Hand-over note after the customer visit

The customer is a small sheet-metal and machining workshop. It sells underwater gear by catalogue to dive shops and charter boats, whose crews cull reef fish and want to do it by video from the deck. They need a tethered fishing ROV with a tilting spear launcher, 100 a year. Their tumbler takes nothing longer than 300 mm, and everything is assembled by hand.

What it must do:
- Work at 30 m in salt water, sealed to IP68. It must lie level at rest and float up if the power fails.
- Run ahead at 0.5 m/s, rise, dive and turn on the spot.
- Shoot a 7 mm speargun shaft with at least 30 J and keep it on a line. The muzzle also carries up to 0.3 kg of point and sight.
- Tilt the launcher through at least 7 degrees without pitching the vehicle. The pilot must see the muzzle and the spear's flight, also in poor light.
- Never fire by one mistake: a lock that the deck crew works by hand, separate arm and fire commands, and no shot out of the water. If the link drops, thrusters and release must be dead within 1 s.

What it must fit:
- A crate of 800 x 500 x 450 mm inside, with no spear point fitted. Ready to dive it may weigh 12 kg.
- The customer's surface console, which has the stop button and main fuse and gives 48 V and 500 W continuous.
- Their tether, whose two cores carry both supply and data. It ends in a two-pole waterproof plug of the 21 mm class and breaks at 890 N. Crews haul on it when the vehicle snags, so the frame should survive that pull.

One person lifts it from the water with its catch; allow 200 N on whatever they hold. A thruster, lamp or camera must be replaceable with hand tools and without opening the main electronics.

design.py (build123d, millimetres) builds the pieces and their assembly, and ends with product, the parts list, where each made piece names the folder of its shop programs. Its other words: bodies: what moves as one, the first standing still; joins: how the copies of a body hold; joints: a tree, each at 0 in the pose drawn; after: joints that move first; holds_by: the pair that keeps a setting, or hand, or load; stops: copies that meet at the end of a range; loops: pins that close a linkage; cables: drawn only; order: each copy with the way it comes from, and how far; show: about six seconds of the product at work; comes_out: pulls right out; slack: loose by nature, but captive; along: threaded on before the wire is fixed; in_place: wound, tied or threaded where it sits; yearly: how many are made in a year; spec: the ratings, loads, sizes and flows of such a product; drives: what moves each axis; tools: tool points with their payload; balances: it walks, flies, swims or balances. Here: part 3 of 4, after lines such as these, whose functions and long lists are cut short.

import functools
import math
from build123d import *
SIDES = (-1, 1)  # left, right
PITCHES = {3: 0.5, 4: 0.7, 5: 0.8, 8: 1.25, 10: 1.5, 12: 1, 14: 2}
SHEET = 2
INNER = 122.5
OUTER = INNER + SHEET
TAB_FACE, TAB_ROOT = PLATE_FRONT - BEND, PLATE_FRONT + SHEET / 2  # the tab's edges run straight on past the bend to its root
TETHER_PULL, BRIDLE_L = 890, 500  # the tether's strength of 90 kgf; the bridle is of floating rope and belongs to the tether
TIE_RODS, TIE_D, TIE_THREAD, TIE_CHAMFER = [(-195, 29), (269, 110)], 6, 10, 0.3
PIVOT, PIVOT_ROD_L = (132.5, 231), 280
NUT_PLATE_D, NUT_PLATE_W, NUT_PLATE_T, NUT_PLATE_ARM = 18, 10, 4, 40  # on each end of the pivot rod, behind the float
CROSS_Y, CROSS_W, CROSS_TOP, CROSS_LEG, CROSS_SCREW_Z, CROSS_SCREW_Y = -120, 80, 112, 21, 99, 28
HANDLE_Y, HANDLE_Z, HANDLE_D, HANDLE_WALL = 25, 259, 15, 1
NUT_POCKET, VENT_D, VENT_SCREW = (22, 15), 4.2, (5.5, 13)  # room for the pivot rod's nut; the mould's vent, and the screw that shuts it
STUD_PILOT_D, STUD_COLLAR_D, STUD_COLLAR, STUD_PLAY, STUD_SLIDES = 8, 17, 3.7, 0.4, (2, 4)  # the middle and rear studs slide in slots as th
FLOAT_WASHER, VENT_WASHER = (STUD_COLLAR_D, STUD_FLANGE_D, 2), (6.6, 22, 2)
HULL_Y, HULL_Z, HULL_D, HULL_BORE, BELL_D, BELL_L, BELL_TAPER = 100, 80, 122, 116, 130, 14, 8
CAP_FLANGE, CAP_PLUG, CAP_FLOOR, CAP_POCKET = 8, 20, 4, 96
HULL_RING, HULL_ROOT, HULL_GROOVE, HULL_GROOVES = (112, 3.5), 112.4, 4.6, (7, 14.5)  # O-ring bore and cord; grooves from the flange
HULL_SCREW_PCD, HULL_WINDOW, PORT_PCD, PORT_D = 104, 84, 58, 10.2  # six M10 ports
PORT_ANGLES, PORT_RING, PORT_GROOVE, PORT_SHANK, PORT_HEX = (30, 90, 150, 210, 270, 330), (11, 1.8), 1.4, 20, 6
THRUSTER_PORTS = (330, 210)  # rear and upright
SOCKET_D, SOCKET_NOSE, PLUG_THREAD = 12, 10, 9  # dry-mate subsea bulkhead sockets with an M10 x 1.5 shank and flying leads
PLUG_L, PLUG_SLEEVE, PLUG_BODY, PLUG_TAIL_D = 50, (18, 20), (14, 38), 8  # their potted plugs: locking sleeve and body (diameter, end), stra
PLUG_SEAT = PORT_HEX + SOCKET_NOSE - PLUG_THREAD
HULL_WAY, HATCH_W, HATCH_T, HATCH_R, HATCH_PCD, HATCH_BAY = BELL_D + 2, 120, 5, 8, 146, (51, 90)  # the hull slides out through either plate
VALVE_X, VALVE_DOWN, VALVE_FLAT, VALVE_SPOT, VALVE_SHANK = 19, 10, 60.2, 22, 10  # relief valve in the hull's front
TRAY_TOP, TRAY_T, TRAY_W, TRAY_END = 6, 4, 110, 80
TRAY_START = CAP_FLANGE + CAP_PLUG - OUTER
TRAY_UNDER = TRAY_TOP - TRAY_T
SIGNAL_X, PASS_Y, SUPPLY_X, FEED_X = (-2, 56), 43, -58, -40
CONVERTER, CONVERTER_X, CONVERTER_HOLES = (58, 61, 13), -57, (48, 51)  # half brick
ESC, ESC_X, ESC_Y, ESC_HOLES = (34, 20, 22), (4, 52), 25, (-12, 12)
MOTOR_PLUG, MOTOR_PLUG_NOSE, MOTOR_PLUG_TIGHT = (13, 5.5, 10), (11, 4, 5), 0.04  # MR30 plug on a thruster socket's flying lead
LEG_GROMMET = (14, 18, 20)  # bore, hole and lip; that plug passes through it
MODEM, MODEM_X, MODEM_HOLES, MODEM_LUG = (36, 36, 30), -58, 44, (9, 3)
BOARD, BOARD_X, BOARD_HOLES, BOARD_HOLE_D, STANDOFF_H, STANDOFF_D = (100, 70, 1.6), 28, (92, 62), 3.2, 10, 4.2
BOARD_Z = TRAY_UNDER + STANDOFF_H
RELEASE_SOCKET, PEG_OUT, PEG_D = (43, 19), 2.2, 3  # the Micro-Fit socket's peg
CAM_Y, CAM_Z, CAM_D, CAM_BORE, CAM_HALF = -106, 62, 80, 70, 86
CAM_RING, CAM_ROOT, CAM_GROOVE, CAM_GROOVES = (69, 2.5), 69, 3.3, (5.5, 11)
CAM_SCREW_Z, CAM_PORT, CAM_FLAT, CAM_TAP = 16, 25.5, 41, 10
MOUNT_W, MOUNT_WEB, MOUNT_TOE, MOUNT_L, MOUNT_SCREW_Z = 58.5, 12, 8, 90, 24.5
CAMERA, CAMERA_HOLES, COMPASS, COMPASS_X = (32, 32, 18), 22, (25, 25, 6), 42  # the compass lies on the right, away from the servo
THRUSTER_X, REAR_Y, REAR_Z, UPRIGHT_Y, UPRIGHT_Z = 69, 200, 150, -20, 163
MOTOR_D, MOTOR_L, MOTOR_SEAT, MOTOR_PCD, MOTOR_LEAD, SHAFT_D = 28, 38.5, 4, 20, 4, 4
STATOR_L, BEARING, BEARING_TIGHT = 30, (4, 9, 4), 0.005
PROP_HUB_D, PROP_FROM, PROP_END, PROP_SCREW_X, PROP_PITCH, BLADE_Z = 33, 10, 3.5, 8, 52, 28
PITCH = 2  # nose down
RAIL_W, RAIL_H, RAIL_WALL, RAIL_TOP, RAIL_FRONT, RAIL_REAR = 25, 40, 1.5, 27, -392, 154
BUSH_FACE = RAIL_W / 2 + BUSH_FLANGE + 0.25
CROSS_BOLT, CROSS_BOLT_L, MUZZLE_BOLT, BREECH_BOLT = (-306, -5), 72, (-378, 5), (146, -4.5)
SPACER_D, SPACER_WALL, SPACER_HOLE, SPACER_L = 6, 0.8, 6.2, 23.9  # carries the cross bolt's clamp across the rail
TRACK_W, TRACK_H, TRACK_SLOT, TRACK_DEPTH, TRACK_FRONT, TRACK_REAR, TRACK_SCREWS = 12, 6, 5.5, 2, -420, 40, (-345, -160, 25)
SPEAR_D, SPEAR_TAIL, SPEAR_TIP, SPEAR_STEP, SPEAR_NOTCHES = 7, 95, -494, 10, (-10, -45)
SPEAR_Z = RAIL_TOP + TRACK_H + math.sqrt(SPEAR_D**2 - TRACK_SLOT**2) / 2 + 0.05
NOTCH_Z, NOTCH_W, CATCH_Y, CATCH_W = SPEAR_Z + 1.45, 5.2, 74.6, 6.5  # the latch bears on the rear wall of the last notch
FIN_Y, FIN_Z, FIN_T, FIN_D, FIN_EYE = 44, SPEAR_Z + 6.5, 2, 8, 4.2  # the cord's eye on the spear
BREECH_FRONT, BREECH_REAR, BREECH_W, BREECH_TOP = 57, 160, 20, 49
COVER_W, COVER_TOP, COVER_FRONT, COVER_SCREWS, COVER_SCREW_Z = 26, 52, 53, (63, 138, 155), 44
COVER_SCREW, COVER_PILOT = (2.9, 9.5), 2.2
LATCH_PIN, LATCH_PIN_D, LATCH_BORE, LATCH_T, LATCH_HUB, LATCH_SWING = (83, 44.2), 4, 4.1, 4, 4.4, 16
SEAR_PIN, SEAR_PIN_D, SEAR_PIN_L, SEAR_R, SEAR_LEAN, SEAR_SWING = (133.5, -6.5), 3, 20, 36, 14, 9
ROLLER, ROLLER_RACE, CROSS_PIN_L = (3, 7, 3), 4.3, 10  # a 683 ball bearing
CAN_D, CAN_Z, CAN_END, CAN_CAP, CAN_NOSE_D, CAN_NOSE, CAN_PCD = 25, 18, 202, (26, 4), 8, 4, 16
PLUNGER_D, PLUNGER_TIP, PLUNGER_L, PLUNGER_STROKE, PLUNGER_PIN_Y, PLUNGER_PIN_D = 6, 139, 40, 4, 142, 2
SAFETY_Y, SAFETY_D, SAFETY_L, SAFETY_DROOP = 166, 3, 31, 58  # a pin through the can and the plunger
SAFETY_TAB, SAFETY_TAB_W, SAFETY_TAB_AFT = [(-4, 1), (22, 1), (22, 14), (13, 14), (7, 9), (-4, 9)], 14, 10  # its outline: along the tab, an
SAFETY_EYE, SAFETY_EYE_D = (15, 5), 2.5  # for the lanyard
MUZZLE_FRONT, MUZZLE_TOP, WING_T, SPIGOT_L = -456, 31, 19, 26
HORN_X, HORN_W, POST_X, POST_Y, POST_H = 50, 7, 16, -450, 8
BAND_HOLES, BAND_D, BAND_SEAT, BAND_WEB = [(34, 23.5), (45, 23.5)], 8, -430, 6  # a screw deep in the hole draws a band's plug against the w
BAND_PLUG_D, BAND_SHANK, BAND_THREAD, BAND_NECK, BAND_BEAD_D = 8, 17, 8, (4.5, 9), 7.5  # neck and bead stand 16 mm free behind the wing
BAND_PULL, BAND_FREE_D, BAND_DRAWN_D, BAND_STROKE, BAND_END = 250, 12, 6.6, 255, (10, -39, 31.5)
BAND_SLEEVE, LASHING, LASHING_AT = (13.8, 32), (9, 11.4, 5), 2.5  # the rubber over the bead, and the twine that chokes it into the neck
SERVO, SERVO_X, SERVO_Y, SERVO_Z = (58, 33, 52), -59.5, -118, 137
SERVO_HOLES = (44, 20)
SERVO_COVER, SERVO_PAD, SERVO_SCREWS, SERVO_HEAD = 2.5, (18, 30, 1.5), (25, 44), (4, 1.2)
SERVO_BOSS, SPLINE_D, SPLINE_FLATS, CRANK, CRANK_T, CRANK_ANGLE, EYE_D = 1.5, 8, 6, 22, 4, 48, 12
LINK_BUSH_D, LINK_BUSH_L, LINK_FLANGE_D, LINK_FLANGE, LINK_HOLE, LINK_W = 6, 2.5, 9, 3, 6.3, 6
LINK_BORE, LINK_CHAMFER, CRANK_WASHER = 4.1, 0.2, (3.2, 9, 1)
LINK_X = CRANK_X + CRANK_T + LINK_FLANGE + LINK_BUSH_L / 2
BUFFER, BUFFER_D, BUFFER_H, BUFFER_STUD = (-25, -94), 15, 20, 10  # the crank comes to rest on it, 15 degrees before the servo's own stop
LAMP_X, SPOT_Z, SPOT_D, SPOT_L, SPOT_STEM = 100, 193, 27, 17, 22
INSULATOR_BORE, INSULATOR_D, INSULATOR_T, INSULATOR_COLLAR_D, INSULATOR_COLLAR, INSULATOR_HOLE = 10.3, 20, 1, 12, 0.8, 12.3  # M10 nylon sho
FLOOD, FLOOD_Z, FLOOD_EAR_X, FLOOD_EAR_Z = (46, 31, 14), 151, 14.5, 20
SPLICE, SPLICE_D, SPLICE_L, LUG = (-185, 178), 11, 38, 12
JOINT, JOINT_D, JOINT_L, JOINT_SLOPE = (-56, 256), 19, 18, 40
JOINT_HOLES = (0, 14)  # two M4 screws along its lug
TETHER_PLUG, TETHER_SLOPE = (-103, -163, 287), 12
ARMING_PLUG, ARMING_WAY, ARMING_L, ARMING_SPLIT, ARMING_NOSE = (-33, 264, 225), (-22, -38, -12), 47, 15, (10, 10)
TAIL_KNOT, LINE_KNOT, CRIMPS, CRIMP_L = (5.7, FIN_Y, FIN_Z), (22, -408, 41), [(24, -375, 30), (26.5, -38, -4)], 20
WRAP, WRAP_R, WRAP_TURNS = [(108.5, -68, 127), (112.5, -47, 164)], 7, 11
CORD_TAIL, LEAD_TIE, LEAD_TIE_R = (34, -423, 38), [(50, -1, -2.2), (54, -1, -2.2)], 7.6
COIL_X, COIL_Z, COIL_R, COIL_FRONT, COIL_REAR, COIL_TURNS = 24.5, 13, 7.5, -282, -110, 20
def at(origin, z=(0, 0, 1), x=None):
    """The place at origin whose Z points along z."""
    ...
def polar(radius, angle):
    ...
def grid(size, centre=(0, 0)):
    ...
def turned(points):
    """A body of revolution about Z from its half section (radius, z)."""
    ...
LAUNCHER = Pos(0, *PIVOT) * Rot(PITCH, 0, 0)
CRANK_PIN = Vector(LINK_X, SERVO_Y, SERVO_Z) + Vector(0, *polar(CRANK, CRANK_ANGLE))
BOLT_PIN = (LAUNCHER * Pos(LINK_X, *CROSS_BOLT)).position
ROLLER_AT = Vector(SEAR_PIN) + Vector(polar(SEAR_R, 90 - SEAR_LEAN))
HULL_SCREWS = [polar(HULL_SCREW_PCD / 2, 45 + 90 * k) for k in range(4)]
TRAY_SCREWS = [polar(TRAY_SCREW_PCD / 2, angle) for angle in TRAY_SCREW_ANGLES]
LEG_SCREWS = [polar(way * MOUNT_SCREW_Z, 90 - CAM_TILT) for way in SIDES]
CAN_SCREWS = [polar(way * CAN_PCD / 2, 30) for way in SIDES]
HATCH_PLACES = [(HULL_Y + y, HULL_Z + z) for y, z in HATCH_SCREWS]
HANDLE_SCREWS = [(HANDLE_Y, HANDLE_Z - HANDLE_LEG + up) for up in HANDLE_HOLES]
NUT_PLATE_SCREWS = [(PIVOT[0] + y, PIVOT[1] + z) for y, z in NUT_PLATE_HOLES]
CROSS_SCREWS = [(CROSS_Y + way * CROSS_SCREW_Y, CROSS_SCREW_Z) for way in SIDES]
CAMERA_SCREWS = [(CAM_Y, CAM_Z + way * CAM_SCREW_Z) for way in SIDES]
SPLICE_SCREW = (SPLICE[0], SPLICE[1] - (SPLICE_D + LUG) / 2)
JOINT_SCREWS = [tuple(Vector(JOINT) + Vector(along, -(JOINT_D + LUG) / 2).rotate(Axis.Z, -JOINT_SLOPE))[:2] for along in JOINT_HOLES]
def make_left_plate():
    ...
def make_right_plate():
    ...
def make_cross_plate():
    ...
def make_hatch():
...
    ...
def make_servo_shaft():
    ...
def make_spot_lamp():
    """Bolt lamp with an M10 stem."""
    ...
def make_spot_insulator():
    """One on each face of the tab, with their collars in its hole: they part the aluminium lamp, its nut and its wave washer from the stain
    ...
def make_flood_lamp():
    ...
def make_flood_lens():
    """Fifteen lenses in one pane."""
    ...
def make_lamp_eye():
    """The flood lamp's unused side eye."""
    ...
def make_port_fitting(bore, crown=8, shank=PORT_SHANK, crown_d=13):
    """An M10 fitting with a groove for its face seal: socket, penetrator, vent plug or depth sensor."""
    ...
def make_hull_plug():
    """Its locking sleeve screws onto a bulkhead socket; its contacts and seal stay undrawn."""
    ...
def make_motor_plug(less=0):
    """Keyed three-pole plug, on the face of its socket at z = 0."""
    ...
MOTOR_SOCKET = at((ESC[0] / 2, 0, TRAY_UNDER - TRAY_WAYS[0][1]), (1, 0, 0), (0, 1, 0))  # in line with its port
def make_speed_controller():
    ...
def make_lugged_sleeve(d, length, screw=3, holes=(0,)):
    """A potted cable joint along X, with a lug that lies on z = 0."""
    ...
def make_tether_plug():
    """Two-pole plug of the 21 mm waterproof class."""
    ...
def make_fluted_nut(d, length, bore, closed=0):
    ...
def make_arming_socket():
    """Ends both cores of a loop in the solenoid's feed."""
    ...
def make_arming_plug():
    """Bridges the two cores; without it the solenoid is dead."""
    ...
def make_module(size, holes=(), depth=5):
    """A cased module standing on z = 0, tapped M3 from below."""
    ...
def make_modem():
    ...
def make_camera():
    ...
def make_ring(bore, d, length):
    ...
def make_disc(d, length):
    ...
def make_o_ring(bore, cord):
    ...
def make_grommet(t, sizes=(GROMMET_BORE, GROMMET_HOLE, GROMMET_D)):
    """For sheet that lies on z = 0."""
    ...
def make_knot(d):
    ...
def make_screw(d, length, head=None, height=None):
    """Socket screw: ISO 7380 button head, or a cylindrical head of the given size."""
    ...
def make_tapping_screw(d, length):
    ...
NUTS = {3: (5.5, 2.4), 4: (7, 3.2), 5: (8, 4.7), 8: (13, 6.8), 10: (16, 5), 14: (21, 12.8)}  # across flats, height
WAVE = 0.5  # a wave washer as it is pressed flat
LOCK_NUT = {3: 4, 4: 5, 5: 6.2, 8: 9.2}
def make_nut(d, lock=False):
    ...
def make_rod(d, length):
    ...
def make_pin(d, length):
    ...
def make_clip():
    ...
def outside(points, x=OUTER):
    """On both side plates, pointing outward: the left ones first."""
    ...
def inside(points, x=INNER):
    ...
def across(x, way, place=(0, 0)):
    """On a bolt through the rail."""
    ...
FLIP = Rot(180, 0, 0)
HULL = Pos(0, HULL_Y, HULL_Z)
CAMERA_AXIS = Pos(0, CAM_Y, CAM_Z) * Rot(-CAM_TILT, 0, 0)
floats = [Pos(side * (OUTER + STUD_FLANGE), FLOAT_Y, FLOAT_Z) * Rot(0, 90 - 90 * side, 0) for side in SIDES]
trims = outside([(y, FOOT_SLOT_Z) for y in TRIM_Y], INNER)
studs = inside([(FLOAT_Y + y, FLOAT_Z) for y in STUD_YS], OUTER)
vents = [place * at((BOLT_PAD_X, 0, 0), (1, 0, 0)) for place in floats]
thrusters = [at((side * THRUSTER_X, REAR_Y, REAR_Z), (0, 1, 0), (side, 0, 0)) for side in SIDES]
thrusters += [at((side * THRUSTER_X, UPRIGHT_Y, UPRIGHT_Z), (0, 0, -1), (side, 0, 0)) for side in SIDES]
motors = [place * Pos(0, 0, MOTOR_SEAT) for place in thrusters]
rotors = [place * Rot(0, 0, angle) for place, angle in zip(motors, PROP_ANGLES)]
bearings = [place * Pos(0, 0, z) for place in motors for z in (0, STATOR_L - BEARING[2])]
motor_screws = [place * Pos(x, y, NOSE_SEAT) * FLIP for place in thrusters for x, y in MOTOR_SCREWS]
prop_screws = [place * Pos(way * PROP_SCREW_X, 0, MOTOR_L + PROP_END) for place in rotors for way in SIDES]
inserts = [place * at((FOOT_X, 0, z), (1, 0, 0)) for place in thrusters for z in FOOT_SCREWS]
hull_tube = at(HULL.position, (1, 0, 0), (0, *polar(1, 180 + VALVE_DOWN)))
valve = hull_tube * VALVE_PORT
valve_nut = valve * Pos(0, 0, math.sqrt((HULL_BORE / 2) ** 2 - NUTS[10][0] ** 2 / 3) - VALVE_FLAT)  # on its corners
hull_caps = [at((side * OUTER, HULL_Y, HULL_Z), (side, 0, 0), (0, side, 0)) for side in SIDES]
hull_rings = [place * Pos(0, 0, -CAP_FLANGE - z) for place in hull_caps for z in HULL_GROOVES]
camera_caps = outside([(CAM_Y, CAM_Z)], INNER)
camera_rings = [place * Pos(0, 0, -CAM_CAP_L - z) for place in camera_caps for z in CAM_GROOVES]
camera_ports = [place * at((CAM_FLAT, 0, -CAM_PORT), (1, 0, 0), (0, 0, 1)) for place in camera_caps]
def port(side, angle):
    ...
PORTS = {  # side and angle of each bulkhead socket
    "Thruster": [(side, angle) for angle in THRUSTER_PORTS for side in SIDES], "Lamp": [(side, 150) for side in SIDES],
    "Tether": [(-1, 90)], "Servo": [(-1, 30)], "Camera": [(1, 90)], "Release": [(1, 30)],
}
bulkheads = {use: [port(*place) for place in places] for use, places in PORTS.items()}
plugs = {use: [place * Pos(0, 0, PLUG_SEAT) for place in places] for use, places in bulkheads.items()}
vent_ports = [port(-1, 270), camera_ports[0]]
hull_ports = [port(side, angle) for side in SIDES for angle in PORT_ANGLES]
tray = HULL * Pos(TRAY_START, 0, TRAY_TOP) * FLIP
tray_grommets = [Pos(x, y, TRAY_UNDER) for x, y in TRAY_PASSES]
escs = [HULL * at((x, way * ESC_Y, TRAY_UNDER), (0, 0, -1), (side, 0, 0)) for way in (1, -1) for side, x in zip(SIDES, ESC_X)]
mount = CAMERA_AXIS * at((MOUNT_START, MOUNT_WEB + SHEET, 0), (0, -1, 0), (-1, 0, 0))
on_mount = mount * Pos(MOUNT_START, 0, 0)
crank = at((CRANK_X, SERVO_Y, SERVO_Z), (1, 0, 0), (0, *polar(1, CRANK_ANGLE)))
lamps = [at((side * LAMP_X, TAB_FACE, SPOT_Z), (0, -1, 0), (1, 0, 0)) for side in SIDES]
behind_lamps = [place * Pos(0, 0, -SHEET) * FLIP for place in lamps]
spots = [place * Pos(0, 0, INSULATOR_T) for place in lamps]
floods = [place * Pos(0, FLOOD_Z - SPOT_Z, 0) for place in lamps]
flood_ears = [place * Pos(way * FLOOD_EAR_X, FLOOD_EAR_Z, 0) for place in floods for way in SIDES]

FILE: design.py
splices = [at((side * INNER, *SPLICE), (-side, 0, 0), (0, -side, 0)) for side in SIDES]
JOINT_WAY = Vector(0, *polar(1, -JOINT_SLOPE))
tether_joint = at((-INNER, *JOINT), (1, 0, 0), JOINT_WAY)
arming = at(ARMING_PLUG, ARMING_WAY)
solenoid = LAUNCHER * at((0, BREECH_REAR, CAN_Z), (0, 1, 0), (1, 0, 0))
safety = across(CAN_D / 2, 1, (SAFETY_Y, CAN_Z)) * Rot(0, 0, -SAFETY_DROOP)
sear_pin, roller, plunger_pin = (across(0, 1, place) for place in (SEAR_PIN, tuple(ROLLER_AT)[:2], (PLUNGER_PIN_Y, CAN_Z)))
band_plugs = [LAUNCHER * place for place in BAND_SEATS]
servo_heads = [at((SERVO_X + way * SERVO[0] / 2, y, z), (way, 0, 0)) for way in SIDES for y, z in grid(SERVO_SCREWS, (SERVO_Y, CROSS_TOP + SERVO[2] / 2))]
TETHER_WAY = Vector(0, *polar(1, 180 + TETHER_SLOPE))
tether_plug = at(TETHER_PLUG, TETHER_WAY, (1, 0, 0))
NUT_FACE = BUSH_FACE + 1.6
LINE_X = NUT_FACE + LOCK_NUT[8] + 1.6  # the retrieval line's eye
BOLT_FACE = RAIL_W / 2 + 0.8
SPACER_END = SPACER_L + RAIL_WALL - RAIL_W / 2
LINK_END = LINK_X - LINK_BUSH_L / 2

if __name__ == "__main__":
    m3 = {length: make_screw(3, length) for length in (5, 6, 8, 10, 20)}
    m4 = {length: make_screw(4, length) for length in (8, 10, 12, 14, 35)}
    m3_cap, m4_cap, m5 = make_screw(3, 10, 5.5, 3), make_screw(4, 12, 7, 4), make_screw(5, 12)
    vent_screw, cover_screw = make_tapping_screw(*VENT_SCREW), make_tapping_screw(*COVER_SCREW)
    nut = {d: make_nut(d) for d in NUTS}
    lock_nut = {d: make_nut(d, lock=True) for d in LOCK_NUT}
    washer = {4: make_ring(4.3, 9, 0.8), 8: make_ring(8.4, 16, 1.6)}
    wave_washer, float_washer, vent_washer = make_ring(10.5, 20, WAVE), make_ring(*FLOAT_WASHER), make_ring(*VENT_WASHER)
    tie_rod, nut_plate, hatch, trim_weight = make_tie_rod(), make_nut_plate(), make_hatch(), make_trim_weight()
    float_shell, stud = make_float(), make_float_stud()
    duct, stator, rotor, clip = make_duct(), make_stator(), make_rotor(), make_clip()
    right_propeller, left_propeller = make_right_propeller(), make_left_propeller()
    inner_ring, outer_ring = make_ring(BEARING[0], 5.6, BEARING[2]), make_ring(5.8, BEARING[1], BEARING[2])
    insert, standoff = turned([(2, 0), (2.5, 0), (2.5, -6), (2, -6)]), make_ring(3, STANDOFF_D, STANDOFF_H)
    hull_cap, camera_cap = make_hull_cap(), make_camera_cap()
    hull_ring, camera_ring, port_ring = make_o_ring(*HULL_RING), make_o_ring(*CAM_RING), make_o_ring(*PORT_RING)
    bulkhead, hull_plug, vent_plug = make_port_fitting(0, SOCKET_NOSE, crown_d=SOCKET_D), make_hull_plug(), make_port_fitting(0, 3)
    esc, motor_plug, pivot_bush, link_bush = make_speed_controller(), make_motor_plug(), make_pivot_bush(), make_link_bush()
    band_plug, band_end, lashing = make_band_plug(), make_band_end(), make_ring(*LASHING)
    spot_lamp, spot_lens, spot_led, spot_insulator = make_spot_lamp(), make_disc(22, 2), make_disc(6, 1), make_spot_insulator()
    flood_lamp, flood_lens, lamp_eye, splice = make_flood_lamp(), make_flood_lens(), make_lamp_eye(), make_lugged_sleeve(SPLICE_D, SPLICE_L)
    crimp, tray_grommet, leg_grommet, servo_head = make_ring(4.6, 8.5, CRIMP_L), make_grommet(TRAY_T), make_grommet(TRAY_T, LEG_GROMMET), make_screw_head(*SERVO_HEAD)
    assembly = Compound(children=[
        at((-OUTER, 0, 0), (1, 0, 0), (0, 1, 0)) * make_left_plate(),  # Left plate-1
        at((INNER, 0, 0), (1, 0, 0), (0, 1, 0)) * make_right_plate(),  # Right plate-1
        Pos(0, CROSS_Y, CROSS_TOP) * make_cross_plate(),  # Cross plate-1
        *[p * m4[10] for p in outside(CROSS_SCREWS)],  # Cross plate screw
        *[p * lock_nut[4] for p in inside(CROSS_SCREWS, INNER - SHEET)],  # Cross plate nut
        *[p * trim_weight for p in trims],  # Trim weight
        *[p * Pos(0, 0, SHEET) * m5 for p in trims],  # Trim screw
        *[at((0, y, z), (1, 0, 0)) * tie_rod for y, z in TIE_RODS],  # Tie rod
        *[p * m3[10] for p in outside(TIE_RODS)],  # Tie rod screw
        Pos(0, HANDLE_Y, HANDLE_Z) * make_handle(),  # Handle-1
        Pos(0, HANDLE_Y, HANDLE_Z) * make_grip(),  # Grip-1
        *[p * m5 for p in outside(HANDLE_SCREWS)],  # Handle screw
        *[p * lock_nut[5] for p in inside(HANDLE_SCREWS, INNER - 2 * HANDLE_WALL)],  # Handle nut
        *[p * float_shell for p in floats],  # Float
        *[p * stud for p in studs],  # Float stud
        *[p * Pos(0, 0, SHEET) * float_washer for p in studs],  # Float washer
        *[p * Pos(0, 0, STUD_COLLAR) * nut[14] for p in studs],  # Float nut
        floats[0] * make_foam(-1),  # Left foam-1
        floats[1] * make_foam(1),  # Right foam-1
        floats[0] * make_foam_skin(-1),  # Left foam skin-1
        floats[1] * make_foam_skin(1),  # Right foam skin-1
        *[p * vent_washer for p in vents],  # Vent washer
        *[p * Pos(0, 0, VENT_WASHER[2]) * vent_screw for p in vents],  # Vent screw
        *[p * duct for p in thrusters],  # Duct
        *[p * insert for p in inserts],  # Foot insert
        *[p * Pos(0, 0, SHEET) * m4[8] for p in inserts],  # Foot screw
        *[p * stator for p in motors],  # Stator
        *[p * rotor for p in rotors],  # Rotor
        *[p * outer_ring for p in bearings],  # Bearing outer ring
        *[p * inner_ring for p in bearings],  # Bearing inner ring
        *[p * Pos(0, 0, -0.62) * clip for p in rotors],  # Shaft clip
        *[p * m3_cap for p in motor_screws],  # Motor screw
        *[p * left_propeller for p in rotors[0::2]],  # Left propeller
        *[p * right_propeller for p in rotors[1::2]],  # Right propeller
        *[p * m3[8] for p in prop_screws],  # Propeller screw
        hull_tube * make_hull_tube(),  # Hull tube-1
        *[p * hull_cap for p in hull_caps],  # Hull cap
        *[p * hull_ring for p in hull_rings],  # Hull O-ring
        *[p * hatch for p in hull_caps],  # Hatch
        *[p * m4[12] for p in outside([(HULL_Y + y, HULL_Z + z) for y, z in HULL_SCREWS], OUTER + HATCH_T)],  # Hull screw
        *[p * m4[14] for p in outside(HATCH_PLACES, OUTER + HATCH_T)],  # Hatch screw
        *[p * lock_nut[4] for p in inside(HATCH_PLACES)],  # Hatch nut
        *[p * bulkhead for p in bulkheads["Thruster"]],  # Thruster socket
        *[p * hull_plug for p in plugs["Thruster"]],  # Thruster lead plug
        *[p * bulkhead for p in bulkheads["Lamp"]],  # Lamp socket
        *[p * hull_plug for p in plugs["Lamp"]],  # Lamp lead plug
        *[p * bulkhead for p in bulkheads["Tether"]],  # Tether socket
        *[p * hull_plug for p in plugs["Tether"]],  # Tether lead plug
        *[p * bulkhead for p in bulkheads["Servo"]],  # Servo socket
        *[p * hull_plug for p in plugs["Servo"]],  # Servo lead plug
        *[p * bulkhead for p in bulkheads["Camera"]],  # Camera socket
        *[p * hull_plug for p in plugs["Camera"]],  # Camera lead plug
        *[p * bulkhead for p in bulkheads["Release"]],  # Release socket
        *[p * hull_plug for p in plugs["Release"]],  # Release lead plug
        camera_ports[1] * make_port_fitting(4),  # Small penetrator-1
        *[p * vent_plug for p in vent_ports],  # Vent plug
        valve * make_port_fitting(0, 20, VALVE_SHANK),  # Relief valve-1
        port(1, 270) * make_port_fitting(0, 5),  # Depth sensor-1
        *[p * Pos(0, 0, PORT_GROOVE / 2) * port_ring for p in [*hull_ports, *camera_ports, valve]],  # Port O-ring
        *[p * FLIP * nut[10] for p in [*(p * Pos(0, 0, -CAP_FLOOR) for p in hull_ports), valve_nut]],  # Port nut
        tray * make_tray(),  # Tray-1
        *[HULL * at((TRAY_START + TRAY_T, y, z), (1, 0, 0)) * m3[10] for y, z in TRAY_SCREWS],  # Tray screw
        *[HULL * p * tray_grommet for p in tray_grommets],  # Tray grommet
        *[HULL * at((TRAY_START, y, z), (1, 0, 0)) * leg_grommet for y, z in TRAY_WAYS],  # Leg grommet
        HULL * Pos(CONVERTER_X, 0, TRAY_UNDER) * FLIP * make_module(CONVERTER, grid(CONVERTER_HOLES), 6),  # Converter-1
        *[HULL * Pos(x, y, TRAY_TOP) * m3[8] for x, y in CONVERTER_SCREWS],  # Converter screw
        *[p * esc for p in escs],  # Speed controller
        *[p * MOTOR_SOCKET * motor_plug for p in escs],  # Motor plug
        *[HULL * Pos(x, y, TRAY_TOP) * m3[8] for x, y in ESC_SCREWS],  # Controller screw
        HULL * Pos(MODEM_X, 0, BOARD_Z) * make_modem(),  # Modem-1
        *[HULL * Pos(x, y, BOARD_Z + MODEM_LUG[1]) * m3[8] for x, y in MODEM_SCREWS],  # Modem screw
        *[HULL * Pos(x, y, TRAY_UNDER) * standoff for x, y in BOARD_SCREWS + MODEM_SCREWS],  # Standoff
        HULL * Pos(BOARD_X, 0, BOARD_Z) * make_control_board(),  # Control board-1
        *[HULL * Pos(x, y, BOARD_Z + BOARD[2]) * m3[6] for x, y in BOARD_SCREWS],  # Board screw
        Pos(0, CAM_Y, CAM_Z) * Rot(0, 90, 0) * make_camera_tube(),  # Camera tube-1
        CAMERA_AXIS * at((0, 0, 0), (1, 0, 0), (0, 1, 0)) * make_camera_shade(),  # Camera shade-1
        *[p * camera_cap for p in camera_caps],  # Camera cap
        *[p * camera_ring for p in camera_rings],  # Camera O-ring
        *[p * m4[10] for p in outside(CAMERA_SCREWS)],  # Camera cap screw
        mount * make_camera_mount(),  # Camera mount-1
        *[at((MOUNT_START - SHEET, CAM_Y + y, CAM_Z + z), (-1, 0, 0)) * m3[8] for y, z in LEG_SCREWS],  # Mount screw
        at((MOUNT_START, CAM_Y, CAM_Z), (-1, 0, 0)) * make_grommet(SHEET),  # Grommet-1
        on_mount * Pos(0, 0, SHEET) * make_camera(),  # Camera-1
        on_mount * Pos(-COMPASS_X, 0, SHEET) * make_module(COMPASS, [(0, z) for _, z in MOUNT_SCREWS[2:]]),  # Compass-1
        *[on_mount * Pos(x, z, 0) * FLIP * m3[6] for x, z in MOUNT_SCREWS],  # Camera screw
        Pos(SERVO_X, SERVO_Y, CROSS_TOP) * make_servo(),  # Servo-1
        *[Pos(x, y, CROSS_TOP - SHEET) * FLIP * m3[8] for x, y in grid(SERVO_HOLES, (SERVO_X, SERVO_Y))],  # Servo screw
        *[p * servo_head for p in servo_heads],  # Servo cover screw
        Pos(*BUFFER, CROSS_TOP) * make_buffer(),  # Buffer-1
        Pos(*BUFFER, CROSS_TOP - SHEET) * FLIP * lock_nut[4],  # Buffer nut-1
        crank * make_servo_shaft(),  # Servo shaft-1
        crank * make_crank(),  # Crank-1
        crank * Pos(0, 0, CRANK_T) * make_ring(*CRANK_WASHER),  # Crank washer-1
        crank * Pos(0, 0, CRANK_T + CRANK_WASHER[2]) * m3[8],  # Crank screw-1
        crank * Pos(CRANK, 0, CRANK_T) * link_bush,  # Link bush-1
        crank * Pos(CRANK, 0, CRANK_T + LINK_FLANGE + LINK_BUSH_L) * m4[10],  # Crank pin-1
        at(CRANK_PIN - Vector(SHEET / 2, 0, 0), (1, 0, 0), BOLT_PIN - CRANK_PIN) * make_push_rod(),  # Push rod-1
        across(CROSS_BOLT_L / 2, 1, CROSS_BOLT) * make_rod(4, CROSS_BOLT_L),  # Cross bolt-1
        *[across(x, way, CROSS_BOLT) * washer[4] for x, way in ((-RAIL_W / 2, -1), (SPACER_END, 1), (LINK_END, -1))],  # Cross bolt washer
        across(-BOLT_FACE, -1, CROSS_BOLT) * nut[4],  # Cross bolt nut-1
        across(SPACER_END, -1, CROSS_BOLT) * make_rail_spacer(),  # Rail spacer-1
        across(LINK_END + LINK_BUSH_L + LINK_FLANGE, -1, CROSS_BOLT) * link_bush,  # Link bush-2
        *[across(x, way, CROSS_BOLT) * lock_nut[4] for x, way in ((SPACER_END + 0.8, 1), (LINK_END - 0.8, -1))],  # Cross bolt lock nut
        at((PIVOT_ROD_L / 2, *PIVOT), (1, 0, 0)) * make_rod(8, PIVOT_ROD_L),  # Pivot rod-1
        *[p * nut_plate for p in outside([PIVOT])],  # Nut plate
        *[p * m3[6] for p in outside(NUT_PLATE_SCREWS, OUTER + NUT_PLATE_T)],  # Nut plate screw
        *[p * lock_nut[8] for p in outside([PIVOT], OUTER + NUT_PLATE_T)],  # Pivot end nut
        across(0, 1) * make_pivot_sleeve(),  # Pivot sleeve-1
        *[across(way * BUSH_FACE, way) * washer[8] for way in SIDES],  # Pivot washer
        *[across(way * NUT_FACE, way) * lock_nut[8] for way in SIDES],  # Pivot lock nut
        *[across(LINE_X + 1.6 + k * NUTS[8][1], 1) * nut[8] for k in range(2)],  # Line nut
        *[across(way * RAIL_W / 2, way) * pivot_bush for way in SIDES],  # Pivot bush
        LAUNCHER * make_rail(),  # Rail-1
        LAUNCHER * Pos(0, 0, RAIL_TOP) * make_track(),  # Track-1
        *[LAUNCHER * Pos(0, y, RAIL_TOP - RAIL_WALL) * FLIP * m3[5] for y in TRACK_SCREWS],  # Track screw
        LAUNCHER * make_muzzle_block(),  # Muzzle block-1
        *[across(way * RAIL_W / 2, way, MUZZLE_BOLT) * washer[4] for way in SIDES],  # Muzzle washer
        across(-BOLT_FACE, -1, MUZZLE_BOLT) * m4[35],  # Muzzle screw-1
        across(BOLT_FACE, 1, MUZZLE_BOLT) * lock_nut[4],  # Muzzle nut-1
        *[p * band_plug for p in band_plugs],  # Band plug
        *[p * Pos(0, 0, BAND_WEB) * m4_cap for p in band_plugs],  # Band screw
        *[p * band_end for p in band_plugs],  # Band end
        *[p * FLIP * Pos(0, 0, BAND_SHANK + LASHING_AT) * lashing for p in band_plugs],  # Band lashing
        LAUNCHER * make_breech(),  # Breech-1
        *[across(way * RAIL_W / 2, way, BREECH_BOLT) * washer[4] for way in SIDES],  # Breech washer
        across(-BOLT_FACE, -1, BREECH_BOLT) * m4[35],  # Breech screw-1
        across(BOLT_FACE, 1, BREECH_BOLT) * lock_nut[4],  # Breech nut-1
        across(-LATCH_T / 2, 1) * make_latch(),  # Latch-1
        across(-BREECH_W / 2, 1, LATCH_PIN) * make_disc(LATCH_PIN_D, BREECH_W),  # Latch pin-1
        LAUNCHER * make_sear(),  # Sear-1
        sear_pin * Pos(0, 0, -SEAR_PIN_L / 2) * make_pin(SEAR_PIN_D, SEAR_PIN_L),  # Sear pin-1
        roller * Pos(0, 0, -CROSS_PIN_L / 2) * make_pin(ROLLER[0] + BEARING_TIGHT, CROSS_PIN_L),  # Roller pin-1
        roller * Pos(0, 0, -ROLLER[2] / 2) * make_ring(ROLLER[0], ROLLER_RACE, ROLLER[2]),  # Roller inner ring-1
        roller * Pos(0, 0, -ROLLER[2] / 2) * make_ring(ROLLER_RACE + 0.2, *ROLLER[1:]),  # Roller outer ring-1
        plunger_pin * Pos(0, 0, -CROSS_PIN_L / 2) * make_pin(PLUNGER_PIN_D, CROSS_PIN_L),  # Plunger pin-1
        solenoid * make_solenoid(),  # Solenoid-1
        solenoid * Pos(0, 0, CAN_END - BREECH_REAR) * make_solenoid_cap(),  # Solenoid cap-1
        solenoid * Pos(0, 0, PLUNGER_TIP - BREECH_REAR) * make_plunger(),  # Plunger-1
        *[LAUNCHER * at((x, RAIL_REAR, CAN_Z + z), (0, -1, 0)) * m3[10] for x, z in CAN_SCREWS],  # Solenoid screw
        LAUNCHER * make_spear(),  # Spear-1
        safety * make_safety(),  # Safety knob-1
        safety * Pos(0, 0, 0.05 - SAFETY_L) * make_pin(SAFETY_D, SAFETY_L),  # Safety pin-1
        LAUNCHER * make_breech_cover(),  # Breech cover-1
        *[across(-COVER_W / 2, -1, (y, COVER_SCREW_Z)) * cover_screw for y in COVER_SCREWS],  # Cover screw
        arming * make_arming_socket(),  # Arming socket-1
        arming * make_arming_plug(),  # Arming plug-1
        *[p * spot_lamp for p in spots],  # Spot lamp
        *[p * Pos(0, 0, SPOT_L - 8) * spot_led for p in spots],  # Spot LED
        *[p * Pos(0, 0, SPOT_L - 3) * spot_lens for p in spots],  # Spot lens
        *[p * spot_insulator for p in lamps + behind_lamps],  # Spot insulator
        *[p * Pos(0, 0, INSULATOR_T) * wave_washer for p in behind_lamps],  # Spot washer
        *[p * Pos(0, 0, INSULATOR_T + WAVE) * nut[10] for p in behind_lamps],  # Spot nut
        *[p * flood_lamp for p in floods],  # Flood lamp
        *[p * Pos(0, 0, FLOOD[2] - 4) * flood_lens for p in floods],  # Flood lens
        *[p * Rot(0, 0, 90 - 90 * side) * Pos(FLOOD[0] / 2, 0, 6) * lamp_eye for side, p in zip(SIDES, floods)],  # Flood eye
        *[p * Pos(0, 0, FLOOD[2] - 2) * m3[20] for p in flood_ears],  # Flood screw
        *[p * Pos(0, 0, -SHEET) * FLIP * lock_nut[3] for p in flood_ears],  # Flood nut
        *[p * splice for p in splices],  # Lamp splice
        *[p * m3[8] for p in outside([SPLICE_SCREW])],  # Lug screw
        *[p * m4[10] for p in outside(JOINT_SCREWS)[:2]],  # Joint screw
        LAUNCHER * at(TAIL_KNOT, (1, 0, 0)) * make_knot(9.4),  # Tail knot-1
        LAUNCHER * at(LINE_KNOT, (0, 1, 0)) * make_knot(13),  # Line knot-1
        *[LAUNCHER * at(p, (0, 1, 0)) * crimp for p in CRIMPS],  # Line crimp
        tether_joint * make_lugged_sleeve(JOINT_D, JOINT_L, 4, JOINT_HOLES),  # Tether joint-1
        tether_plug * make_tether_plug(),  # Tether plug-1
        tether_plug * make_fluted_nut(25, 24, 18, closed=4),  # Gland nut-1

        tether_plug * Pos(0, 0, 45) * make_fluted_nut(28, 21, 20),  # Coupling nut-1
    ])


# ---------------------------------------------------------------- cables
THIN, THICK = 4, 6
PLUG_END = OUTER + PLUG_SEAT + PLUG_L
LOOP = {d: PLUG_END + 3.75 * d for d in (THIN, THICK)}  # where a lead turns in toward its plug, under the float
OVER_PLUGS = 134  # the height at which a lead passes over the other plugs
BOARD_TOP = BOARD_Z + BOARD[2]
SOCKETS = {  # on the control board, from its centre
    "left lamps": (-40, -19), "modem": (-40, 0), "servo": (-40, 19), "right lamps": (40, -19), "depth": (40, 0), "release": RELEASE_SOCKET,
    "supply": (-3, -28), "camera": (22, 0), "esc 1": (-30, 29), "esc 2": (28, 29), "esc 3": (-30, -29), "esc 4": (28, -29),
}


def lead(d, corners, finish="black rubber", bodies=(), radius=None):
    """A cable that runs straight from corner to corner and rounds each; bodies names those of the first corners."""
    corners = [Vector(corner) for corner in corners]
    bodies = [*bodies, *["frame"] * len(corners)]
    ways = [(b - a).normalized() for a, b in zip(corners, corners[1:])]
    through = [(bodies[0], corners[0], ways[0])]
    for body, corner, a, b in zip(bodies[1:], corners[1:], ways, ways[1:]):
        half, r = math.radians(a.get_angle(b)) / 2, radius or 3.25 * d
        if half > 0.2:
            middle = corner + (b - a).normalized() * r * (1 / math.cos(half) - 1)
            through += [(body, corner - a * r * math.tan(half), a), (body, middle, (a + b).normalized()), (body, corner + b * r * math.tan(half), b)]
        else:
            through += [(body, corner - a * d / 2, a), (body, corner + b * d / 2, b)]
    through.append((bodies[len(corners) - 1], corners[-1], ways[-1]))
    return {"d": d, "finish": finish, "through": [[body, list(point), list(way)] for body, point, way in through]}


def on_rail(*points):
    return [(LAUNCHER * Pos(point)).position for point in points]


def in_hull(*points):
    return [Vector(point) + HULL.position for point in points]


def socket(name, x=0, y=0, z=3):
    """A point at a socket of the control board."""
    return in_hull((BOARD_X + SOCKETS[name][0] + x, SOCKETS[name][1] + y, BOARD_TOP + z))[0]


def to_plug(side, angle, out):
    """From outside the hull, straight into the plug on a port."""
    _, y, z = port(side, angle).position
    return [(side * out, y, z), (side * PLUG_END, y, z)]


def from_port(side, angle, x):
    """Inside the hull, a fitting's flying lead from its shank straight on to x."""
    _, y, z = port(side, angle).position
    return [(side * (OUTER - PORT_SHANK), y, z), (x, y, z)]


def helix(start, end, radius, turns):
    """Points and directions, six a turn."""
    length = (Vector(end) - Vector(start)).length
    curve = at(start, Vector(end) - Vector(start)) * Helix(length / turns, length, radius)
    return [(curve @ (k / (6 * turns)), curve % (k / (6 * turns))) for k in range(6 * turns + 1)]


def side_leads(side):
    """The leads that both sides have: thrusters, lamps, and those of their speed controllers."""
    def sided(*points):
        return [(side * x, y, z) for x, y, z in points]

    motor, wall, loop, esc_x = THRUSTER_X + MOTOR_D / 2, INNER - 3, LOOP[THIN], ESC_X[side > 0]
    low, high = port(side, 210).position.Z, port(side, 150).position.Z
    splice_x, lamp_socket = INNER - SPLICE_D / 2 - 0.5, "left lamps" if side < 0 else "right lamps"
    splice_front = sided((splice_x, SPLICE[0] - SPLICE_L / 2 - 12, SPLICE[1]), (splice_x, SPLICE[0] - SPLICE_L / 2, SPLICE[1]))
    rear, upright, stem_end = (REAR_Y + LEAD_Z, REAR_Z), (UPRIGHT_Y, UPRIGHT_Z - LEAD_Z), TAB_FACE - INSULATOR_T + SPOT_STEM
    leads = [
        lead(THIN, [*sided((motor, *rear), (wall, *rear), (wall, rear[0], low), (loop, rear[0], low)), *to_plug(side, 330, loop)]),
        lead(THIN, [*sided((motor, *upright), (wall, *upright), (wall, 7, upright[1]), (wall, 7, low), (loop, 7, low)), *to_plug(side, 210, loop)]),
        *(lead(THIN, from_port(side, angle, esc_x + side * (ESC[0] / 2 + MOTOR_PLUG[2]))) for angle in THRUSTER_PORTS),
        lead(3, [*sided((LAMP_X, stem_end - 4, SPOT_Z), (LAMP_X, stem_end + 10, SPOT_Z)), *splice_front]),
        lead(3, [*sided((LAMP_X, TAB_FACE, FLOOD_Z), (LAMP_X, TAB_FACE + 16, FLOOD_Z)), *splice_front]),
        lead(THIN, [
            *sided((splice_x, SPLICE[0] + SPLICE_L / 2, SPLICE[1]), (splice_x, -150, SPLICE[1]), (108, -70, 122), (113, -42, 172), (114, 14, 172), (114, 14, high), (loop, 14, high)),
            *to_plug(side, 150, loop),
        ]),
        lead(3, [*from_port(side, 150, socket(lamp_socket, side * 28).X), socket(lamp_socket, side * 16), socket(lamp_socket)], "white plastic"),
        {"d": 3, "finish": "black plastic", "through": [["frame", list(p), list(way)] for p, way in helix(*sided(*WRAP), WRAP_R, WRAP_TURNS)]},  # spiral wrap
    ]
    for way, number in ((1, 1), (-1, 3)):
        y, name, x, end = way * ESC_Y, f"esc {number + (side > 0)}", SIGNAL_X[side > 0], CONVERTER_X + CONVERTER[0] / 2
        feed = [(end, y, -4), (esc_x - ESC[0] / 2, y, -4)] if side < 0 else [(end, way * 2.5, -4), (esc_x, way * 2.5, -4), (esc_x, y - way * ESC[1] / 2, -4)]
        leads += [
            lead(THIN, in_hull(*feed), "red plastic", radius=3 * THIN),
            lead(1.5, [*in_hull((x, y + way * ESC[1] / 2, -6), (x, way * PASS_Y, -6), (x, way * PASS_Y, BOARD_TOP + 13)), socket(name, z=13), socket(name)], "white plastic"),
        ]
    return leads


def band(side):
    """Drawn back, from its end on the plug to the wishbone."""
    start, (end_x, *end) = band_plugs[side > 0] * Pos(0, 0, -BAND_SHANK - BAND_SLEEVE[1]), BAND_END
    return lead(BAND_DRAWN_D, [start.position, *on_rail((side * end_x, *end))], bodies=["launcher", "spear"])


def coil():
    """The retrieval line: from the crimp at the cord, coiled along the rail, to the crimp at the pivot rod."""
    pitch = (COIL_REAR - COIL_FRONT) / COIL_TURNS
    points = [(Vector(CRIMPS[0]), (0, 1, 0)), (Vector(CRIMPS[0]) + Vector(0, CRIMP_L, 0), (0, 1, 0)), ((COIL_X - 5, COIL_FRONT - 40, COIL_Z + COIL_R), (0, 1, -0.3))]
    for k in range(6 * COIL_TURNS + 1):
        (x, z), (dx, dz) = polar(COIL_R, -60 * k), polar(2 * math.pi * COIL_R, -60 * k - 90)
        points.append(((COIL_X + x, COIL_FRONT + pitch * k / 6, COIL_Z + z), (dx, pitch, dz)))
    points += [((COIL_X + 4, COIL_REAR + 24, 0), (0, 1, 0)), (Vector(CRIMPS[1]), (0, 1, 0)), (Vector(CRIMPS[1]) + Vector(0, CRIMP_L, 0), (0, 1, 0))]
    return {"d": 2.2, "finish": "black plastic", "through": [["launcher", list(on_rail(p)[0]), list(Vector(way).rotate(Axis.X, PITCH).normalized())] for p, way in points]}


# The white cord is shock cord, of 1 N/mm at most: a missed spear at 15 m/s snatches the pivot rod with 200 N
CORD_Z, CORD_X, CORD_FRONT = MUZZLE_TOP + 2.7, POST_X + 4.7, POST_Y - 6.5
cord = on_rail(
    TAIL_KNOT, (-7, FIN_Y, FIN_Z), (-9, 14, 37), (-18, -385, 36.5), (-CORD_X, -436, 36), (-CORD_X, CORD_FRONT, CORD_Z), (0, POST_Y - 3, SPEAR_Z + 6.5),
    (CORD_X, CORD_FRONT, CORD_Z), (CORD_X, -436, 36), (LINE_KNOT[0], LINE_KNOT[1] - 12, LINE_KNOT[2]), LINE_KNOT,
)
WISHBONE_Y = SPEAR_NOTCHES[0] - NOTCH_W / 2 + 1.1
wishbone = on_rail((-BAND_END[0], *BAND_END[1:]), *((way * (SPEAR_D / 2 + 2), WISHBONE_Y, NOTCH_Z + 1.1) for way in SIDES), BAND_END)
# The lanyard hangs in a bight of 70 mm from the tab's eye to the breech screw, which are 39 mm apart with the pin right out
lanyard = [
    *((safety * Pos(SAFETY_EYE[0], along, SAFETY_EYE[1])).position for along in (SAFETY_TAB_AFT - SAFETY_TAB_W, -SAFETY_TAB_AFT)),
    *on_rail((18, BREECH_REAR, -29), (20, BREECH_BOLT[0] - 2, -29), (20, BREECH_BOLT[0], BREECH_BOLT[1] - 2)),
]
front_eye = on_rail(CRIMPS[0], (CRIMPS[0][0], -380, 31), (33, -403, 41), (13, -403, 41), (CRIMPS[0][0], -380, 31), CRIMPS[0])
rear_eye = on_rail((LINE_X, CRIMPS[1][1] + CRIMP_L, CRIMPS[1][2]), (LINE_X, -6, -7.5), (LINE_X, 7.5, -7.5), (LINE_X, 7.5, 7.5), (LINE_X, -6, 7.5), (LINE_X, CRIMPS[1][1] + CRIMP_L, CRIMPS[1][2]))
JOINT_MID = (tether_joint * Pos(0, 0, JOINT_D / 2 + 0.5)).position
SERVO_LEAD = (SERVO_X - 19.5, SERVO_Y)
CAM_PORT_X = INNER - CAM_PORT

# Supply and stop circuit
# 48 V, 11 A: surface console (stop button and 15 A fuse, which cut every drive) > tether plug > tether joint > modem and its coupler > converter.
# 12 V, 42 A: converter > four speed controllers, which limit their current to 8 A, and to 4 A for the upright thrusters, even with a propeller jammed > one three-core lead to each motor;
#   > control board through its 10 A fuse. With every load at its limit the rail carries 32 A.
# Control board, 12 V, each wet branch behind a fuse of its own: servo (3 A), both lamp feeds (1 A each, switched on the plus side), camera and compass (0.2 A),
#   release solenoid (3 A for 0.3 s, through an arm and a fire switch in series, both off without a command, and through the arming plug).
#   5 V, 0.1 A from its regulator, behind a diode and a store that bridges dips: controller, depth and leak sensor.
# The controller arms only while the depth sensor reads water, and stops thrusters and release within 0.5 s of losing the link.
# Signals: one pulse lead to each speed controller. The camera lead has eight cores: 12 V, ground and the compass's bus go to the control board,
#   two Ethernet pairs to the modem, which puts video and commands on the tether pair. The console lays the spear's line over the video, from the tilt.
# Every outside lead ends in a potted plug on the hull; on each cap, every use has its own number of poles. The sockets' flying leads plug into
#   the speed controllers, the modem and the board, so that nothing is mated at a cap's inside. On the board, too, the release has a kind of socket to itself.
# The tether's pull goes through its bridle to both plates; from there it runs slack to the tether plug.
# The leads' service slack, and the ties that hold them to the plates, are left out
cables = [
    *side_leads(-1), *side_leads(1),
    lead(12, [Vector(TETHER_PLUG) + TETHER_WAY * 22, Vector(TETHER_PLUG) - TETHER_WAY * 14, JOINT_MID - JOINT_WAY * 60, JOINT_MID - JOINT_WAY * JOINT_L / 2], bodies=["tether plug"]),
    lead(THICK, [JOINT_MID + JOINT_WAY * JOINT_L / 2, JOINT_MID + JOINT_WAY * 104, (JOINT_MID.X, 24, HULL_Z + PORT_PCD / 2), (-LOOP[THICK], 24, HULL_Z + PORT_PCD / 2), *to_plug(-1, 90, LOOP[THICK])]),
    lead(THIN, from_port(-1, 90, MODEM_X - MODEM[0] / 2), "red plastic"),
    lead(THICK, [
        (*SERVO_LEAD, CROSS_TOP + SERVO[2]), (*SERVO_LEAD, 194), (-103, -50, 178), (-103, 31, 174), (-103, 31, OVER_PLUGS),
        (-LOOP[THICK], 31, OVER_PLUGS), (-LOOP[THICK], port(-1, 30).position.Y, OVER_PLUGS), *to_plug(-1, 30, LOOP[THICK]),
    ]),
    lead(3, [*from_port(-1, 30, socket("servo", -28).X), socket("servo", -16), socket("servo")], "white plastic"),
    lead(THIN, [
        (CAMERA[0] / 2, CAM_Y, CAM_Z), (CAM_PORT_X, CAM_Y, CAM_Z), (CAM_PORT_X, -36, CAM_Z), (140, -36, CAM_Z),
        (140, 16, HULL_Z + PORT_PCD / 2), (LOOP[THIN], 16, HULL_Z + PORT_PCD / 2), *to_plug(1, 90, LOOP[THIN]),
    ]),
    lead(3, [*from_port(1, 90, socket("camera").X), socket("camera", z=2)], "white plastic"),
    lead(3, [*from_port(1, 90, 92), *in_hull((70, 6, 38), (MODEM_X + MODEM[0] / 2, 6, 38))], "blue plastic"),
    lead(2, [(CAMERA_AXIS * Pos(x, MOUNT_WEB - COMPASS[2] / 2, 0)).position for x in (COMPASS_X - COMPASS[0] / 2, CAMERA[0] / 2)], "white plastic"),
    lead(THIN, [
        *on_rail((-CAN_D / 2, 178, CAN_Z), (-29, 178, CAN_Z), (-19, 120, 4), (-17, 40, -12), (-17, -10, -22), (26, -6, -18), (46, -3, -6.5), (62, -3, -6.5)),
        (112, 104, 200), (114, 32, 172), (114, 32, OVER_PLUGS), (LOOP[THIN], 32, OVER_PLUGS), (LOOP[THIN], port(1, 30).position.Y, OVER_PLUGS), *to_plug(1, 30, LOOP[THIN]),
    ], bodies=["launcher"] * 8),
    lead(3, [*from_port(1, 30, socket("release", 28).X), socket("release", 16), socket("release")], "red plastic"),
    lead(5, [on_rail((-10.5, 174, CAN_Z - 6.8))[0], Vector(ARMING_PLUG) - Vector(ARMING_WAY).normalized() * 20, ARMING_PLUG], bodies=["launcher"] * 3),
    lead(2.5, [*from_port(1, 270, 93), *in_hull((93, 0, BOARD_TOP + 3)), socket("depth")], "white plastic"),
    lead(THIN, in_hull((SUPPLY_X, MODEM[1] / 2, 30), (SUPPLY_X, PASS_Y, 30), (SUPPLY_X, PASS_Y, -9), (SUPPLY_X, CONVERTER[1] / 2, -9)), "red plastic", radius=3 * THIN),
    lead(3, [*in_hull(*((MODEM_X + MODEM[0] / 2 + out, 12, BOARD_TOP + 3) for out in (0, 6))), socket("modem", -12), socket("modem")], "white plastic"),
    lead(3, [*in_hull((FEED_X, -CONVERTER[1] / 2, -9), (FEED_X, -PASS_Y, -9), (FEED_X, -PASS_Y, BOARD_TOP + 21)), socket("supply", z=21), socket("supply")], "red plastic"),
    *(band(side) for side in SIDES),
    lead(2, wishbone, "black plastic", ["spear"] * 4, radius=2),
    lead(4, cord, "white plastic", ["spear"] * 2 + ["launcher"] * 9, radius=4.7),
    lead(4, on_rail(LINE_KNOT, CORD_TAIL), "white plastic", ["launcher"] * 2),
    coil(),
    lead(2.2, front_eye, "black plastic", ["launcher"] * 6, radius=6.7),
    lead(2.2, rear_eye, "black plastic", ["launcher"] * 6, radius=7),
    lead(1.2, lanyard, "light grey plastic", ["safety"] * 2 + ["launcher"] * 3),
    {"d": 1.5, "finish": "black plastic", "through": [["frame", list(p), list(way)] for p, way in helix(*on_rail(*LEAD_TIE), LEAD_TIE_R, 2)]},  # ties the release lead to the pivot rod
]


# ---------------------------------------------------------------- product
def copies(name, *numbers):
    return [f"{name}-{number}" for number in numbers]


def every(name, count):
    return copies(name, *range(1, count + 1))


def put(names, way=None, travel=30):
    """A step of the order; way is a direction, or the place along whose Z the copies come in."""
    names = [names] if isinstance(names, str) else names
    if way is None:
        return {"put": names}
    return {"put": names, "from": list(way.z_axis.direction if isinstance(way, Location) else way), "travel": travel}


def on_sides(name, count, way=1, travel=30):
    """Two steps: the left half of the copies, then the right; from outside, or from inside for way = -1."""
    return [put(every(name, count)[k * count // 2:(k + 1) * count // 2], (side * way, 0, 0), travel) for k, side in enumerate(SIDES)]


def thruster_steps(n):
    jet, inlet, pair = thrusters[n - 1], thrusters[n - 1] * FLIP, (2 * n - 1, 2 * n)
    return [
        {"group": f"motor {n}", "steps": [
            put(f"Stator-{n}"),
            put([f"Bearing outer ring-{pair[1]}", f"Bearing inner ring-{pair[1]}"], jet, 10),
            put(f"Rotor-{n}", jet, 40),  # a tube through the empty seat in the base backs the inner ring
            put([f"Bearing outer ring-{pair[0]}", f"Bearing inner ring-{pair[0]}"], inlet, 10),  # pressed by both rings at once, with the stator in a collet and the bell on a stop
            put(f"Shaft clip-{n}", -rotors[n - 1].x_axis.direction, 16),
        ]},
        put(f"Duct-{n}"),
        put(copies("Foot insert", *pair), inserts[2 * n - 1], 10),
        put(f"@motor {n}", jet, 80),
        put(copies("Motor screw", 3 * n - 2, 3 * n - 1, 3 * n), inlet),
        put(PROPELLERS[n - 1], jet, 70),
        put(copies("Propeller screw", *pair), jet, 40),
    ]


def fitting_steps(side):
    """The six fittings of a hull cap, each with its seal and nut."""
    numbers = range(1, 7) if side < 0 else range(7, 13)
    return [put(copies("Port O-ring", *numbers), (side, 0, 0)), put(FITTINGS[side], (side, 0, 0)), put(copies("Port nut", *numbers), (-side, 0, 0))]


def made(folder, material, finish):
    return {"folder": folder, "material": material, "finish": finish}


def bought(name, finish, material, grams, threads=(), **more):
    return {"bought": name, "finish": finish, "material": material, "grams": grams, **({"threads": list(threads)} if threads else {}), **more}


def standard(name):
    return {"bought": name, "finish": "stainless steel", "material": STAINLESS}


def thread(d, start, end, male=False):
    return {"male": male, "d": d, "pitch": PITCHES[d], "from": list(start), "to": list(end)}


def sockets(points, depth, d=3):
    """Tapped holes up from z = 0."""
    return [thread(d, (x, y, 0), (x, y, depth)) for x, y in points]


STAINLESS, ALUMINIUM, SHEET_ALUMINIUM, ACETAL = "stainless steel 304", "aluminium 6061-T6", "aluminium 5052-H32", "acetal (POM)"
LEFT, RIGHT, ABOVE, BELOW, AHEAD, ASTERN = (-1, 0, 0), (1, 0, 0), (0, 0, 1), (0, 0, -1), (0, -1, 0), (0, 1, 0)
RAIL_UP, RAIL_AFT = LAUNCHER.z_axis.direction, LAUNCHER.y_axis.direction
THRUSTER_NAMES = ["left rear", "right rear", "left upright", "right upright"]
PROPELLERS = ["Left propeller-1", "Right propeller-1", "Left propeller-2", "Right propeller-2"]
FITTINGS = {
    side: [*(f"{use} socket-{n}" for use, places in PORTS.items() for n, place in enumerate(places, 1) if place[0] == side), last]
    for side, last in zip(SIDES, ("Vent plug-1", "Depth sensor-1"))
}
KEYING = {"Thruster": "3 poles 12 A", "Lamp": "6 poles 5 A", "Tether": "4 poles 10 A", "Servo": "8 poles 1 A", "Camera": "8 poles 1 A", "Release": "4 poles 10 A"}  # tether and servo take two and three poles a core
MOTOR = "flooded brushless outrunner motor 2838, 500 rpm/V, 12 V 87 W"
SERVO_UNIT = "waterproof servo 12 V 3.5 N m, steel gears, sealed shaft"
SOLENOID = "potted pull solenoid 25 x 42, 12 V 36 W in pulses, 5 N at the start of its 4 mm stroke, with cross-drilled plunger, return spring and detented safety pin"
ARMING = "waterproof two-pole socket with push-pull bridging plug, 13 mm class"
FOAM = "two-part polyurethane pouring resin, rigid and closed-cell, packed in its mould to 100 kg/m3"  # bears 1 MPa, against 0.3 at 30 m
SKIN = "two-part polyurethane sealing resin for immersion, an in-mould coat"
SPOT, FLOOD_UNIT, PLUG = "waterproof LED bolt lamp 12 V 3 W", "waterproof 15-LED flood lamp 12 V 8 W", "two-pole cable plug, 21 mm class, IP68, 30 A"
PORT_THREAD, VALVE_THREAD = ([thread(10, (0, 0, 0), (0, 0, -shank), male=True)] for shank in (PORT_SHANK, VALVE_SHANK))
NOSE_THREAD = thread(SOCKET_D, (0, 0, PORT_HEX), (0, 0, PORT_HEX + SOCKET_NOSE), male=True)
BRIDLE_SPREAD = (OUTER - SHEET / 2) / BRIDLE_L
SEAR_WAY = [(-1, -3), (-7.5, 0), (0, -47)]  # out of the breech: under its stop, past the plunger's tip, and down
UNLOCKED = {"safety": SAFETY_L, "release": PLUNGER_STROKE, "sear": SEAR_SWING}

product = {
    "name": "Tethered fishing ROV with tilting spear launcher",
    "yearly": 100,
    "pieces": {
        "Left plate": made("left_plate", STAINLESS, "polished stainless steel"),
        "Right plate": made("right_plate", STAINLESS, "polished stainless steel"),
        "Cross plate": made("cross_plate", STAINLESS, "polished stainless steel"),
        "Hatch": made("hatch", ACETAL, "black plastic"),
        "Trim weight": made("trim_weight", STAINLESS, "stainless steel"),
        "Tie rod": made("tie_rod", STAINLESS, "stainless steel"),
        "Nut plate": made("nut_plate", STAINLESS, "stainless steel"),
        "Handle": made("handle", STAINLESS, "stainless steel"),
        "Float": made("float", "HDPE", "black plastic"),
        "Float stud": made("float_stud", "HDPE", "black plastic"),
        "Duct": made("duct", "PC-ABS", "black plastic"),
        "Left propeller": made("left_propeller", "PA12", "black plastic"),
        "Right propeller": made("right_propeller", "PA12", "black plastic"),
        "Hull tube": made("hull_tube", ALUMINIUM, "black anodised"),
        "Hull cap": made("hull_cap", ALUMINIUM, "black anodised"),
        "Tray": made("tray", SHEET_ALUMINIUM, "black anodised"),
        "Control board": made("control_board", "FR4", "green plastic"),
        "Camera tube": made("camera_tube", "acrylic", "clear"),
        "Camera shade": made("camera_shade", "PA12", "black plastic"),
        "Camera cap": made("camera_cap", ACETAL, "black plastic"),
        "Camera mount": made("camera_mount", SHEET_ALUMINIUM, "black anodised"),
        "Crank": made("crank", STAINLESS, "stainless steel"),
        "Push rod": made("push_rod", STAINLESS, "stainless steel"),
        "Link bush": made("link_bush", "phosphor bronze", "bronze"),
        "Pivot bush": made("pivot_bush", ACETAL, "black plastic"),
        "Pivot sleeve": made("pivot_sleeve", STAINLESS, "stainless steel"),
        "Rail": made("rail", ALUMINIUM, "black anodised"),
        "Rail spacer": made("rail_spacer", STAINLESS, "stainless steel"),
        "Track": made("track", ALUMINIUM, "aluminium"),
        "Muzzle block": made("muzzle_block", "PA12", "black plastic"),
        "Breech": made("breech", "PA12", "black plastic"),
        "Latch": made("latch", STAINLESS, "stainless steel"),
        "Sear": made("sear", "PA12", "black plastic"),
        "Band plug": made("band_plug", STAINLESS, "stainless steel"),
        "Breech cover": made("breech_cover", "PA12", "black plastic"),
        "Grip": bought("foam grip tube 14 x 30 in a sewn sleeve", "black rubber", "foam", 25),
        "Float nut": {"bought": "ISO4032 M14", "finish": "black plastic", "material": "PA6", "grams": 3.3},
        "Left foam": bought(FOAM, "black plastic", "polyurethane resin", 222),
        "Right foam": bought(FOAM, "black plastic", "polyurethane resin", 210),
        "Left foam skin": bought(SKIN, "black plastic", "polyurethane resin", 45),
        "Right foam skin": bought(SKIN, "black plastic", "polyurethane resin", 44),
        "Float washer": bought("rubber washer 17 x 28 x 2", "black rubber", "rubber EPDM", 0.9),
        "Vent washer": bought("large washer ISO 7094 M6", "stainless steel", STAINLESS, 5.4),
        "Buffer": bought("rubber buffer 15 x 20 with M4 stud", "black rubber", "rubber CR", 6, [thread(4, (0, 0, 0), (0, 0, -BUFFER_STUD), male=True)]),
        "Crank washer": bought("heavy washer DIN 7349 M3", "stainless steel", STAINLESS, 0.4),
        "Pivot rod": {**standard(f"ROD M8x{PIVOT_ROD_L}"), "material": "stainless steel 316"},  # class A4-80
        "Stator": bought(MOTOR, "black paint", "electrical steel M270-35A", 45, sockets(MOTOR_SCREWS, 6.5)),
        "Rotor": bought(MOTOR, "black paint", STAINLESS, 32, [thread(3, (way * PROP_SCREW_X, 0, MOTOR_L), (way * PROP_SCREW_X, 0, MOTOR_L - 6)) for way in SIDES]),
        "Bearing outer ring": standard("BEARING 684"),
        "Bearing inner ring": standard("BEARING 684"),
        "Roller outer ring": standard("BEARING 683"),
        "Roller inner ring": standard("BEARING 683"),
        "Shaft clip": standard("DIN6799 3.2"),
        "Foot insert": {"bought": "INSERT M4x6"},
        "Hull O-ring": {"bought": "ORING 112x3.5", "material": "rubber FKM"},
        "Camera O-ring": {"bought": "ORING 69x2.5", "material": "rubber FKM"},
        "Port O-ring": {"bought": "ORING 11x1.8", "material": "rubber FKM"},
        **{f"{use} socket": bought(f"dry-mate subsea bulkhead socket M10, {poles}, sealed to 300 m, with flying leads", "black anodised", ALUMINIUM, 14, [*PORT_THREAD, NOSE_THREAD]) for use, poles in KEYING.items()},
        # each is potted on at the bench, once its lead has gone through the duct or gland
        **{f"{use} lead plug": bought(f"dry-mate subsea cable plug 18 x 50 with locking sleeve, {poles}, sealed to 300 m", "black plastic", "PA6", 12, sockets([(0, 0)], PLUG_THREAD, SOCKET_D)) for use, poles in KEYING.items()},
        "Motor plug": bought("MR30 three-pole plug 15 A", "yellow plastic", "PA6", 1.2),
        "Port nut": {"bought": "ISO4035 M10", "finish": "aluminium", "material": ALUMINIUM},  # as they come with the fittings
